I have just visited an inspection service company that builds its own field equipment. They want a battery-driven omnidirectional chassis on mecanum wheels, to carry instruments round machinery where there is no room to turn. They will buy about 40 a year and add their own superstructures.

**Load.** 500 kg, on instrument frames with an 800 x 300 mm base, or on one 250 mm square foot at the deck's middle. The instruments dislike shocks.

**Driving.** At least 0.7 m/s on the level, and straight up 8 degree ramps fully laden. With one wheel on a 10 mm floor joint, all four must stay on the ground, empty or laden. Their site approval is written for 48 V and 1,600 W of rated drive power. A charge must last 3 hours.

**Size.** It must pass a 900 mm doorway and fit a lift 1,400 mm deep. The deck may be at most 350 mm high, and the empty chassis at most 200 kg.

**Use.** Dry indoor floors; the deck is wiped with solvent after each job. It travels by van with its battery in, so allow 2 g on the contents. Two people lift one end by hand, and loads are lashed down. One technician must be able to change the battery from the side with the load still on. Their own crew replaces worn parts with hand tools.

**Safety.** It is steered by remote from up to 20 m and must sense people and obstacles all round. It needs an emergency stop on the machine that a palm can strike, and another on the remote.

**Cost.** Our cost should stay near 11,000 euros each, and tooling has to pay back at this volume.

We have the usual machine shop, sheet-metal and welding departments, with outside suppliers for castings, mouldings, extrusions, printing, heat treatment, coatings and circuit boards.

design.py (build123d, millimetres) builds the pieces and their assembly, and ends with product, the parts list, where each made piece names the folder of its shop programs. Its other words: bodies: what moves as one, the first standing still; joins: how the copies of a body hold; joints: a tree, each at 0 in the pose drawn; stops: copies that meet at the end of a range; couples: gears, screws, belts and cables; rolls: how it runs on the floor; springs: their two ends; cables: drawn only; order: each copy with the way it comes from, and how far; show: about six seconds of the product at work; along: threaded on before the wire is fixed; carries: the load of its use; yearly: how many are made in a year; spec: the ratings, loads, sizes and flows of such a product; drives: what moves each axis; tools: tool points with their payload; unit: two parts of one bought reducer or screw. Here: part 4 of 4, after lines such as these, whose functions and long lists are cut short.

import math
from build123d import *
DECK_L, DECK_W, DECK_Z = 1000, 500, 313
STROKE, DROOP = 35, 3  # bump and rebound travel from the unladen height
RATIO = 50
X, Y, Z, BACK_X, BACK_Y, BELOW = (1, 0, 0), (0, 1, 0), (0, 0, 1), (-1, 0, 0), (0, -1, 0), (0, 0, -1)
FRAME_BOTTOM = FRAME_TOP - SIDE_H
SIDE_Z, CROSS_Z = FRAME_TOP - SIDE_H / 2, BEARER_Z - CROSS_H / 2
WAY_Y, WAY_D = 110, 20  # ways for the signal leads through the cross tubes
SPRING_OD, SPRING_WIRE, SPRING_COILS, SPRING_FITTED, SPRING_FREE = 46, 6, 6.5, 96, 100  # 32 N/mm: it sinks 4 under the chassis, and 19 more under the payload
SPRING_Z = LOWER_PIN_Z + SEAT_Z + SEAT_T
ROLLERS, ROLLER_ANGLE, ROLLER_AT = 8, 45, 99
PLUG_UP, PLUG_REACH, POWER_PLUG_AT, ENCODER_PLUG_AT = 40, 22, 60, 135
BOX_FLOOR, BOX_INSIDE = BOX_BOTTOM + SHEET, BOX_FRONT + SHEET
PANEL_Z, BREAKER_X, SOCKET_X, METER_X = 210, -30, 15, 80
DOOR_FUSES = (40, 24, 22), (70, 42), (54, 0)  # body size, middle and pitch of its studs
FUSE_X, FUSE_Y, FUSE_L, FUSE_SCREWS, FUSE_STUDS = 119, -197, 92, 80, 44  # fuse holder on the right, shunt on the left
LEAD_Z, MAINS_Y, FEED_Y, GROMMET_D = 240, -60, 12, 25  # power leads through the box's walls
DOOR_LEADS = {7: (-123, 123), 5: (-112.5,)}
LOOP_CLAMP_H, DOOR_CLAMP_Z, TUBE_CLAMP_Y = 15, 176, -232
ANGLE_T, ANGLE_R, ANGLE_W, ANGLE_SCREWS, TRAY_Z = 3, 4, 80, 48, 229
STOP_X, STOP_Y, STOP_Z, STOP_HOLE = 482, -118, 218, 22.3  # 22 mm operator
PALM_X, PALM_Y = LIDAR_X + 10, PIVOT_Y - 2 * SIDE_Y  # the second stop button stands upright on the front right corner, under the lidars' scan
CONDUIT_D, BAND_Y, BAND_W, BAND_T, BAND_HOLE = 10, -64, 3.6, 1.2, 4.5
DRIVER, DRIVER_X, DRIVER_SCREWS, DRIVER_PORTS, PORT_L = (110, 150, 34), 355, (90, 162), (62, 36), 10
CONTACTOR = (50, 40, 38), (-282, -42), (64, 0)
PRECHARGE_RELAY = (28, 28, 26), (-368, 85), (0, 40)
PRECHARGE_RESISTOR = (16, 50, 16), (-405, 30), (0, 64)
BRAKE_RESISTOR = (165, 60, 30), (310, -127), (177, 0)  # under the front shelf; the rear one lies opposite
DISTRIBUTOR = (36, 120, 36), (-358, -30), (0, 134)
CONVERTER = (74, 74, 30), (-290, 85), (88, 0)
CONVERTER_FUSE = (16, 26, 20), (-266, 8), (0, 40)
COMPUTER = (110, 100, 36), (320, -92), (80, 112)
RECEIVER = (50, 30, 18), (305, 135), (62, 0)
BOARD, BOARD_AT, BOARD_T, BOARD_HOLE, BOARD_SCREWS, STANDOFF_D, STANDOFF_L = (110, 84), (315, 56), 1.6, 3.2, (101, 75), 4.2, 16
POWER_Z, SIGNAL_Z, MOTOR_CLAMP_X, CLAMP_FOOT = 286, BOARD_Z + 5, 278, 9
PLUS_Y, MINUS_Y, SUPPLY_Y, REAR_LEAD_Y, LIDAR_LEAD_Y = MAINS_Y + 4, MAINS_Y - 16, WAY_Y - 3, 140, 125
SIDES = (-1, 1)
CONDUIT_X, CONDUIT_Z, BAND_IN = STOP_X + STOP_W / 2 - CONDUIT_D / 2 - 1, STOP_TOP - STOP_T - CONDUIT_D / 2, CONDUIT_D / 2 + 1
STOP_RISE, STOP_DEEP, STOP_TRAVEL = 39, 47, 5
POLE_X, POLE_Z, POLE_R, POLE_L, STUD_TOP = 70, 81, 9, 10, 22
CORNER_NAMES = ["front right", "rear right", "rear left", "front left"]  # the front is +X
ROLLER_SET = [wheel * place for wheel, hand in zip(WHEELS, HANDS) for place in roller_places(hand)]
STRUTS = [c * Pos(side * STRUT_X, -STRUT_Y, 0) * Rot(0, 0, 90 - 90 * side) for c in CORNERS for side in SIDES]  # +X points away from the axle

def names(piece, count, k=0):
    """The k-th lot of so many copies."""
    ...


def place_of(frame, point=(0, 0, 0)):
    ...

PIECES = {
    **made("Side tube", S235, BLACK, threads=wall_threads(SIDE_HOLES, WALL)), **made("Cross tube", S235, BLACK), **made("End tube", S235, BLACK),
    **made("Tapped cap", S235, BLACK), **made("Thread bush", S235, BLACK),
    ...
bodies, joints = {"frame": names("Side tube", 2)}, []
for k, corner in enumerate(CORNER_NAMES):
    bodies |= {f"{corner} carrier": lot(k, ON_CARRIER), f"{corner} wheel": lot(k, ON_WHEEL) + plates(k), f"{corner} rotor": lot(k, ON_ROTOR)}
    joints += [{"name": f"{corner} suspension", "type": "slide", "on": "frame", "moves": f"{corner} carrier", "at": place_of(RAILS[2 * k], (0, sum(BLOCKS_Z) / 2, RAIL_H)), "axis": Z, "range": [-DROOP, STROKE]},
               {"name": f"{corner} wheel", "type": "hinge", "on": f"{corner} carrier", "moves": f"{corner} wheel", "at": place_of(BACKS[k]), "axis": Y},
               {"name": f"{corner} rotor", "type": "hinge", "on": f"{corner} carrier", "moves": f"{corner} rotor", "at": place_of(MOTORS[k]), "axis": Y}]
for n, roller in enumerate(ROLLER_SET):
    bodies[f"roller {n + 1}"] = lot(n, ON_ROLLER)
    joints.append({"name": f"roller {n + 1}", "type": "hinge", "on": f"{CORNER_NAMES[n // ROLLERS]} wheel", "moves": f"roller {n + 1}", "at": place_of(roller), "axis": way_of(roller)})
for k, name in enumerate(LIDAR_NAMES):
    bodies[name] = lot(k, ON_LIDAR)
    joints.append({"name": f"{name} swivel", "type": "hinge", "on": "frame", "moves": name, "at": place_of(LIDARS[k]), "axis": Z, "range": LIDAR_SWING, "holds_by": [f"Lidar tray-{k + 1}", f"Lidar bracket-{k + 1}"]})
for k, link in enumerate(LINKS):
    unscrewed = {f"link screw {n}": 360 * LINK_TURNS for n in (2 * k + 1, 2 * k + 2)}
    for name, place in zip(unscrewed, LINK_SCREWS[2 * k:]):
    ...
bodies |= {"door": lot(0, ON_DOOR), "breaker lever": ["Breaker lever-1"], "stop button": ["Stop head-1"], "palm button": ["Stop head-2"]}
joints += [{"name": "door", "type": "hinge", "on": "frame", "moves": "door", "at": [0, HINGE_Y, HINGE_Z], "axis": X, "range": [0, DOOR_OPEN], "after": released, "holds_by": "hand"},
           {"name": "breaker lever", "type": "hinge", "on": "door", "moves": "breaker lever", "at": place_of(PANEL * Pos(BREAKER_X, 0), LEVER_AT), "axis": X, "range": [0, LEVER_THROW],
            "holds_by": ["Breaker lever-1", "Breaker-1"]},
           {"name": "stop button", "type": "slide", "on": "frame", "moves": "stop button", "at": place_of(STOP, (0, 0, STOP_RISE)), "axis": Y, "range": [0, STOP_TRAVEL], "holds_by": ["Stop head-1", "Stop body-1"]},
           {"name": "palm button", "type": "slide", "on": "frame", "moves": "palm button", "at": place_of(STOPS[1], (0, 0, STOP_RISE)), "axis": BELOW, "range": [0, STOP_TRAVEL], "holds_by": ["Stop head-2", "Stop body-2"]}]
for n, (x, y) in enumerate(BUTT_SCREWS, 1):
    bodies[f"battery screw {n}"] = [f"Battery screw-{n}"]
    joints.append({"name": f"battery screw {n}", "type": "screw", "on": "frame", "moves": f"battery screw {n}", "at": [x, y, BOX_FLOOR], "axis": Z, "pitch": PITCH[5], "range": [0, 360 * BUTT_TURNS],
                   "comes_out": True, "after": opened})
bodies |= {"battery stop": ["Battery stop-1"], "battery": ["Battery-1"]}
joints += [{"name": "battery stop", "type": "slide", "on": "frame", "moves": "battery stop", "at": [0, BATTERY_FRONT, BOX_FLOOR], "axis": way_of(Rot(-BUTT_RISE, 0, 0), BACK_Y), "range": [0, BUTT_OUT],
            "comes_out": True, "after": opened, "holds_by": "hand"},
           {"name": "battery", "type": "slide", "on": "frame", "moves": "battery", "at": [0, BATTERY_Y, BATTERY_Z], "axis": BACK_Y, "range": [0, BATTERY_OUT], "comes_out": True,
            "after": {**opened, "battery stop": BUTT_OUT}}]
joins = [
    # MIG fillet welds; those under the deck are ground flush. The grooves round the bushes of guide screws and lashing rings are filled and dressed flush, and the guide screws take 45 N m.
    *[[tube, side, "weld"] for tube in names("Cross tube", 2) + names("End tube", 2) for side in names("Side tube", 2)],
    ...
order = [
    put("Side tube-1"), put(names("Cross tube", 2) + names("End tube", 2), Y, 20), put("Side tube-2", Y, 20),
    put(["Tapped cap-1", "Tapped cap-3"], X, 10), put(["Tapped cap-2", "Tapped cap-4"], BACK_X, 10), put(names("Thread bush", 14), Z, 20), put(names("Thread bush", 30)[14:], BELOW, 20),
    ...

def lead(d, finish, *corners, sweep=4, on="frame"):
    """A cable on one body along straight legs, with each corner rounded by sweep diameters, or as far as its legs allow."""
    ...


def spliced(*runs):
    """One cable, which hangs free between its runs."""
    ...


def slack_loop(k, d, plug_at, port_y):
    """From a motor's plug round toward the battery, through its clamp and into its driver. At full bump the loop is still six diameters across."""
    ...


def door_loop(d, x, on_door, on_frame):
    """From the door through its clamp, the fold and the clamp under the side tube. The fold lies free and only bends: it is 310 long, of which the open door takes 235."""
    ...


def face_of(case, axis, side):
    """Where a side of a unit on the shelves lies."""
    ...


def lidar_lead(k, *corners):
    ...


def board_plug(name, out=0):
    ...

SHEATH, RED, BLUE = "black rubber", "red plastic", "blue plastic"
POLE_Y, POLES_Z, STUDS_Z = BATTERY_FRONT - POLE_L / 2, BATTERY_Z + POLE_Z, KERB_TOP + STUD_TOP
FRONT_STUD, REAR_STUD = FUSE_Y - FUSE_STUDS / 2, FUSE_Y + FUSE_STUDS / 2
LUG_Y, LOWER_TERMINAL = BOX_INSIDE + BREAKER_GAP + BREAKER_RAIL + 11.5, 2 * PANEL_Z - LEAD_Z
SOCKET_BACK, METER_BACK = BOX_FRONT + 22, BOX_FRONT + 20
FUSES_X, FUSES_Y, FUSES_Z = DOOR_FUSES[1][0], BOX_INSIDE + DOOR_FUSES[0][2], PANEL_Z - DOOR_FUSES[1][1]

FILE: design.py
(LEFT_X, RIGHT_X), (THIN_X,) = DOOR_LEADS.values()
DOOR_Y, LOOP_Z, FOLD_R, FOLD_Y, FOLD_Z = BOX_INSIDE + LOOP_CLAMP_H, FRAME_BOTTOM - LOOP_CLAMP_H, 23, (-311, -245), 150
RELAY_X, RELAY_Y, PRECHARGE_X, PRECHARGE_Z = *PRECHARGE_RELAY[1], PRECHARGE_RESISTOR[1][0], SIGNAL_Z - 4
RISER_X, OVER_Z, BLOCK_X, FUSED_X = 192, 295, face_of(DISTRIBUTOR, 0, 1), CONVERTER_FUSE[1][0]
PORT_X, CONTROL_X, CONTROL_Y = DRIVER_X - DRIVER[0] / 2 - PORT_L, DRIVER_X + DRIVER[0] / 2 + PORT_L, DRIVER_PORTS[1]

# 51.2 V, 40 A rated, 80 A peak, 16 mm2: battery + > fuse 100 A > breaker 63 A > contactor > terminal block; battery - > shunt > terminal block.
# 51.2 V, 20 A rated, 40 A peak, 2 x 4 mm2: terminal block, through a 40 A fuse each > the two drivers.
# Precharge, 5.8 A at first, 1.5 mm2: converter's fuse > relay > 10 ohm > terminal block. The drivers' 4 mF fill in 0.2 s, and the contactor closes once they report the bus within 2 V.
# Braking, 7.4 A, 2 x 1.5 mm2: above 59.5 V each driver's chopper feeds its 8 ohm resistor; the two take 885 W for a ramp's length, and a laden run down 10 degrees returns 700 W.
# 58.4 V, 10 A, 1.5 mm2: charging socket > door fuse 15 A > battery side of the breaker; back by the shunt. The meter is fed through the 1 A door fuse, and reads across the shunt.
# 24 V, 6 A: converter, fed through its 5 A fuse from ahead of the contactor > motion board, fused 5 A > computer (0.8 A), which feeds and reads both lidars (0.2 A each).
# 5 V from the board > radio receiver. All is under 60 V and floats, so the metal has no earth wire.
# Each motor (10 A, 20 A peak) and its brake (24 V, 0.4 A): one 8 mm hybrid cable from its driver channel. Each encoder (5 V): one 6 mm screened cable to that channel.
# The two drivers are the ends of the CAN bus, and terminate it; board and computer are taps, with no terminator.
# Each driver takes CAN, its enable and the 24 V for its logic and brakes from the motion board. With the contactor open, the remote can have the brakes let go, to push the chassis.
# Stop buttons, in series: their contacts 1 lie in the lead to the coils of contactor and relay, their contacts 2 in the drivers' enable and brake supply. The board drops the same on the remote's stop, a lost link or a lidar's field.
# It gives enable, precharge and contactor again only on a reset from the remote, and only if the mirror contact shows that the contactor has opened.
cables = [
    *[lead(7, colour, (side * (POLE_X + POLE_R), POLE_Y, POLES_Z), (side * FUSE_X, POLE_Y, POLES_Z), (side * FUSE_X, FRONT_STUD, STUDS_Z), sweep=3) for side, colour in ((1, RED), (-1, SHEATH))],
    door_loop(7, RIGHT_X, [(BREAKER_X, LUG_Y, LOWER_TERMINAL), (20, LUG_Y, LOWER_TERMINAL), (70, LUG_Y, LEAD_Z), (RIGHT_X, DOOR_Y, LEAD_Z)], [(RIGHT_X, REAR_STUD, LOOP_Z), (FUSE_X, REAR_STUD, STUDS_Z)]),
    door_loop(7, LEFT_X, [(BREAKER_X, LUG_Y, LEAD_Z), (-75, LUG_Y, LEAD_Z), (LEFT_X, DOOR_Y, LEAD_Z)],
              [(LEFT_X, -200, LOOP_Z), (-100, -140, LEAD_Z), (-100, PLUS_Y, LEAD_Z), (-RISER_X, PLUS_Y, LEAD_Z), (-RISER_X, PLUS_Y, POWER_Z), (face_of(CONTACTOR, 0, 1), PLUS_Y, POWER_Z)]),
    door_loop(5, THIN_X, [(FUSES_X, DOOR_Y, FUSES_Z - DOOR_FUSES[0][1] / 2), (FUSES_X, DOOR_Y, 140), (-80, DOOR_Y, 140), (-80, DOOR_Y, 222), (THIN_X, DOOR_Y, 222)],
              [(THIN_X, -203, LOOP_Z), (-FUSE_X, FUSE_Y, STUDS_Z)]),  # the charger's return and the meter's sense wires
    lead(7, RED, (face_of(CONTACTOR, 0, -1), CONTACTOR[1][1], POWER_Z), (BLOCK_X, CONTACTOR[1][1], POWER_Z)),
    lead(7, SHEATH, (-FUSE_X, REAR_STUD, STUDS_Z), (-FUSE_X, REAR_STUD, 205), (-108, -125, LEAD_Z), (-108, MAINS_Y - 4, LEAD_Z), (-RISER_X, MAINS_Y - 4, LEAD_Z),
         (-RISER_X, MINUS_Y, POWER_Z), (BLOCK_X, MINUS_Y, POWER_Z)),
    *[lead(7, SHEATH, (BLOCK_X, end * FEED_Y, POWER_Z), (-RISER_X, end * FEED_Y, POWER_Z), (-RISER_X, end * FEED_Y, LEAD_Z), (end * PORT_X, end * FEED_Y, LEAD_Z)) for end in (1, -1)],
    lead(3, RED, (BREAKER_X, LUG_Y - 4, LOWER_TERMINAL - 5), (BREAKER_X, LUG_Y - 4, FUSES_Z - 6), (FUSES_X - 12, LUG_Y - 4, FUSES_Z - 6), (FUSES_X - 12, FUSES_Y, FUSES_Z - 6), on="door"),
    lead(4, RED, (FUSES_X, FUSES_Y, FUSES_Z), (FUSES_X, -314, FUSES_Z), (SOCKET_X, -314, PANEL_Z), (SOCKET_X, SOCKET_BACK, PANEL_Z), on="door"),
    lead(3, SHEATH, (FUSES_X + 12, FUSES_Y, FUSES_Z), (FUSES_X + 12, -316, FUSES_Z), (METER_X, -316, PANEL_Z), (METER_X, METER_BACK, PANEL_Z), on="door"),
    lead(3, RED, (face_of(CONVERTER, 0, -1), RELAY_Y, SIGNAL_Z), (face_of(PRECHARGE_RELAY, 0, 1), RELAY_Y, SIGNAL_Z)),
    lead(3, RED, (face_of(PRECHARGE_RELAY, 0, -1), RELAY_Y, PRECHARGE_Z), (PRECHARGE_X, RELAY_Y, PRECHARGE_Z), (PRECHARGE_X, face_of(PRECHARGE_RESISTOR, 1, 1), PRECHARGE_Z)),
    lead(3, RED, (PRECHARGE_X, face_of(PRECHARGE_RESISTOR, 1, -1), PRECHARGE_Z), (PRECHARGE_X, DISTRIBUTOR[1][1], PRECHARGE_Z), (face_of(DISTRIBUTOR, 0, -1), DISTRIBUTOR[1][1], PRECHARGE_Z)),
    lead(3, BLUE, (-295, face_of(CONTACTOR, 1, 1), OVER_Z), (-295, 38, OVER_Z), (RELAY_X, 38, OVER_Z), (RELAY_X, face_of(PRECHARGE_RELAY, 1, -1), POWER_Z - 4)),
    *[lead(5, SHEATH, (end * DRIVER_X, end * face_of(BRAKE_RESISTOR, 1, 1), LEAD_Z), (end * DRIVER_X, -end * DRIVER[1] / 2, LEAD_Z)) for end in SIDES],
    *[lead(3, RED, (FUSED_X, face_of(a, 1, 1), SIGNAL_Z), (FUSED_X, face_of(b, 1, -1), SIGNAL_Z)) for a, b in ((CONTACTOR, CONVERTER_FUSE), (CONVERTER_FUSE, CONVERTER))],
    lead(3, SHEATH, (BLOCK_X, 24, SIGNAL_Z), (-310, 24, SIGNAL_Z), (-310, face_of(CONVERTER, 1, -1), SIGNAL_Z)),
    lead(5, SHEATH, (face_of(CONVERTER, 0, 1), SUPPLY_Y, SIGNAL_Z), (-212, SUPPLY_Y, SIGNAL_Z), (-185, SUPPLY_Y, CROSS_Z - 2), (194, SUPPLY_Y, CROSS_Z - 2), board_plug("supply", 66), board_plug("supply")),
    lead(5, BLUE, board_plug("coil"), board_plug("coil", 60), (200, WAY_Y, CROSS_Z + 3.5), (-200, WAY_Y, CROSS_Z + 3.5), (-240, 80, OVER_Z), (CONTACTOR[1][0], 30, OVER_Z),
         (CONTACTOR[1][0], face_of(CONTACTOR, 1, 1), OVER_Z)),
    lead(5, SHEATH, board_plug("rear driver"), board_plug("rear driver", 55), (205, WAY_Y + 3, CROSS_Z - 2), (-200, WAY_Y + 3, CROSS_Z - 2), (-240, REAR_LEAD_Y, SIGNAL_Z), (-434, REAR_LEAD_Y, SIGNAL_Z),
         (-464, REAR_LEAD_Y, 256), (-464, CONTROL_Y, LEAD_Z), (-CONTROL_X, CONTROL_Y, LEAD_Z), sweep=3.5),
    lead(CONDUIT_D, SHEATH, board_plug("front driver"), board_plug("front driver", 69), (439, -105, CONDUIT_Z), (CONDUIT_X, -105, CONDUIT_Z), (CONDUIT_X, -25, CONDUIT_Z), (505, -25, 176), (498, -130, 174),
         (422, -128, 176), (458, -CONTROL_Y, 170), (458, -CONTROL_Y, LEAD_Z), (CONTROL_X, -CONTROL_Y, LEAD_Z), sweep=3.5),
    lead(5, SHEATH, board_plug("stop"), board_plug("stop", 68), (464, 50, 258), (STOP_X, -15, STOP_Z), (STOP_X, STOP_Y + STOP_DEEP, STOP_Z)),
    lead(5, SHEATH, (STOP_X, STOP_Y + STOP_DEEP, 206), (STOP_X, -47, 206), (526, -47, 206), (526, -165, 150), (PALM_X, PALM_Y, 150), (PALM_X, PALM_Y, TRAY_Z - STOP_DEEP)),
    lead(6, SHEATH, board_plug("computer"), (BOARD_AT[0], face_of(COMPUTER, 1, 1), SIGNAL_Z)),
    lead(3, SHEATH, board_plug("receiver"), (RECEIVER[1][0], face_of(RECEIVER, 1, -1), SIGNAL_Z)),
    # The lidars' leads pass from tray to frame over the swivel.
    spliced(lidar_lead(0, (522, 258, 261), (541, 235, 264)),
            lead(5, SHEATH, (560, 212, 267), (572, 198, 268), (622, 165, 235), (588, 200, 135), (502, 144, 190), (470, LIDAR_LEAD_Y, 252), (446, LIDAR_LEAD_Y, 269), sweep=10),
            lead(5, SHEATH, (420, LIDAR_LEAD_Y, SIGNAL_Z), (398, LIDAR_LEAD_Y, SIGNAL_Z), (398, 80, OVER_Z), (398, COMPUTER[1][1], POWER_Z), (face_of(COMPUTER, 0, 1), COMPUTER[1][1], POWER_Z))),
    spliced(lidar_lead(1, (-523, -280, 270), (-536, -238, 277)),
            lead(5, SHEATH, (-546, -205, 273), (-561, -148, 262), (-490, -152, 252), (-462, -LIDAR_LEAD_Y, 258), (-434, -LIDAR_LEAD_Y, SIGNAL_Z), (-260, -LIDAR_LEAD_Y, SIGNAL_Z), (-210, -WAY_Y, CROSS_Z), (185, -WAY_Y, CROSS_Z),
                 (212, -WAY_Y, SIGNAL_Z), (face_of(COMPUTER, 0, -1), -WAY_Y, SIGNAL_Z))),
    *[slack_loop(k, d, plug_at, port_y) for k in range(4) for d, plug_at, port_y in zip((8, 6), (POWER_PLUG_AT, ENCODER_PLUG_AT), DRIVER_PORTS)],
]

WHEEL_JOINTS = [f"{corner} wheel" for corner in CORNER_NAMES]
SUSPENSION = [f"{corner} suspension" for corner in CORNER_NAMES]
PAYLOAD = 500  # kg
EVEN, ODD, LEVEL = (dict(zip(SUSPENSION, lifts)) for lifts in ((STROKE, 0, STROKE, 0), (0, STROKE, 0, STROKE), (0, 0, 0, 0)))

product = {
    "name": "Mecanum wheel omnidirectional chassis",
    "yearly": 40,
    "pieces": PIECES,
    "bodies": bodies,
    "joins": joins,
    "joints": joints,
    "stops": [stop for k, joint in enumerate(SUSPENSION) for stop in ({"joint": joint, "at": -DROOP, "between": [f"Rebound buffer-{2 * k + 1}", f"Strut body-{2 * k + 1}"]},
                                                                      {"joint": joint, "at": STROKE, "between": [f"Buffer-{2 * k + 1}", f"Strut body-{2 * k + 1}"]})],
    "couples": [{"follows": f"{corner} rotor", "drive": f"{corner} wheel", "ratio": RATIO, "between": [f"Reducer input-{k + 1}", f"Reducer output-{k + 1}"], "unit": True} for k, corner in enumerate(CORNER_NAMES)],
    "springs": [{"copy": f"Spring-{n + 1}", "from": [f"{CORNER_NAMES[n // 2]} carrier", place_of(strut, (0, 0, SPRING_Z))], "to": ["frame", place_of(strut, (0, 0, SPRING_Z + SPRING_FITTED))]} for n, strut in enumerate(STRUTS)],
    "drives": [{"joint": joint, "by": [f"Motor stator-{k + 1}", f"Motor rotor-{k + 1}"], "rated": 57, "peak": 114, "speed": 360, "brake": True} for k, joint in enumerate(WHEEL_JOINTS)],
    "tools": [{"on": "Deck-1", "at": [0, 0, DECK_Z], "payload_kg": PAYLOAD}],
    "rolls": {"along": X, "wheels": [[joint, *names("Roller tread", ROLLERS, k)] for k, joint in enumerate(WHEEL_JOINTS)]},
    "carries": [{"on": ["Deck-1"], "newtons": PAYLOAD * 9.81}],  # spread over the deck
    "cables": cables,
    "order": order,
    "show": [{"move": {"roll": 400}, "seconds": 1.2}, {"move": {"roll": 520, **EVEN}, "seconds": 0.6}, {"move": {"roll": 680, **ODD}, "seconds": 0.7}, {"move": {"roll": 800, **LEVEL}, "seconds": 0.6},
             {"move": {"roll": 0, **{f"roller {n + 1}": 720 for n in range(len(ROLLER_SET))}}, "seconds": 2.2},
             {"move": {"stop button": STOP_TRAVEL}, "seconds": 0.4}, {"move": {"stop button": 0}, "seconds": 0.4}],
    "spec": {"grams": 170000, "volts": 48, "watts": 1600, "run_hours": 3},
}
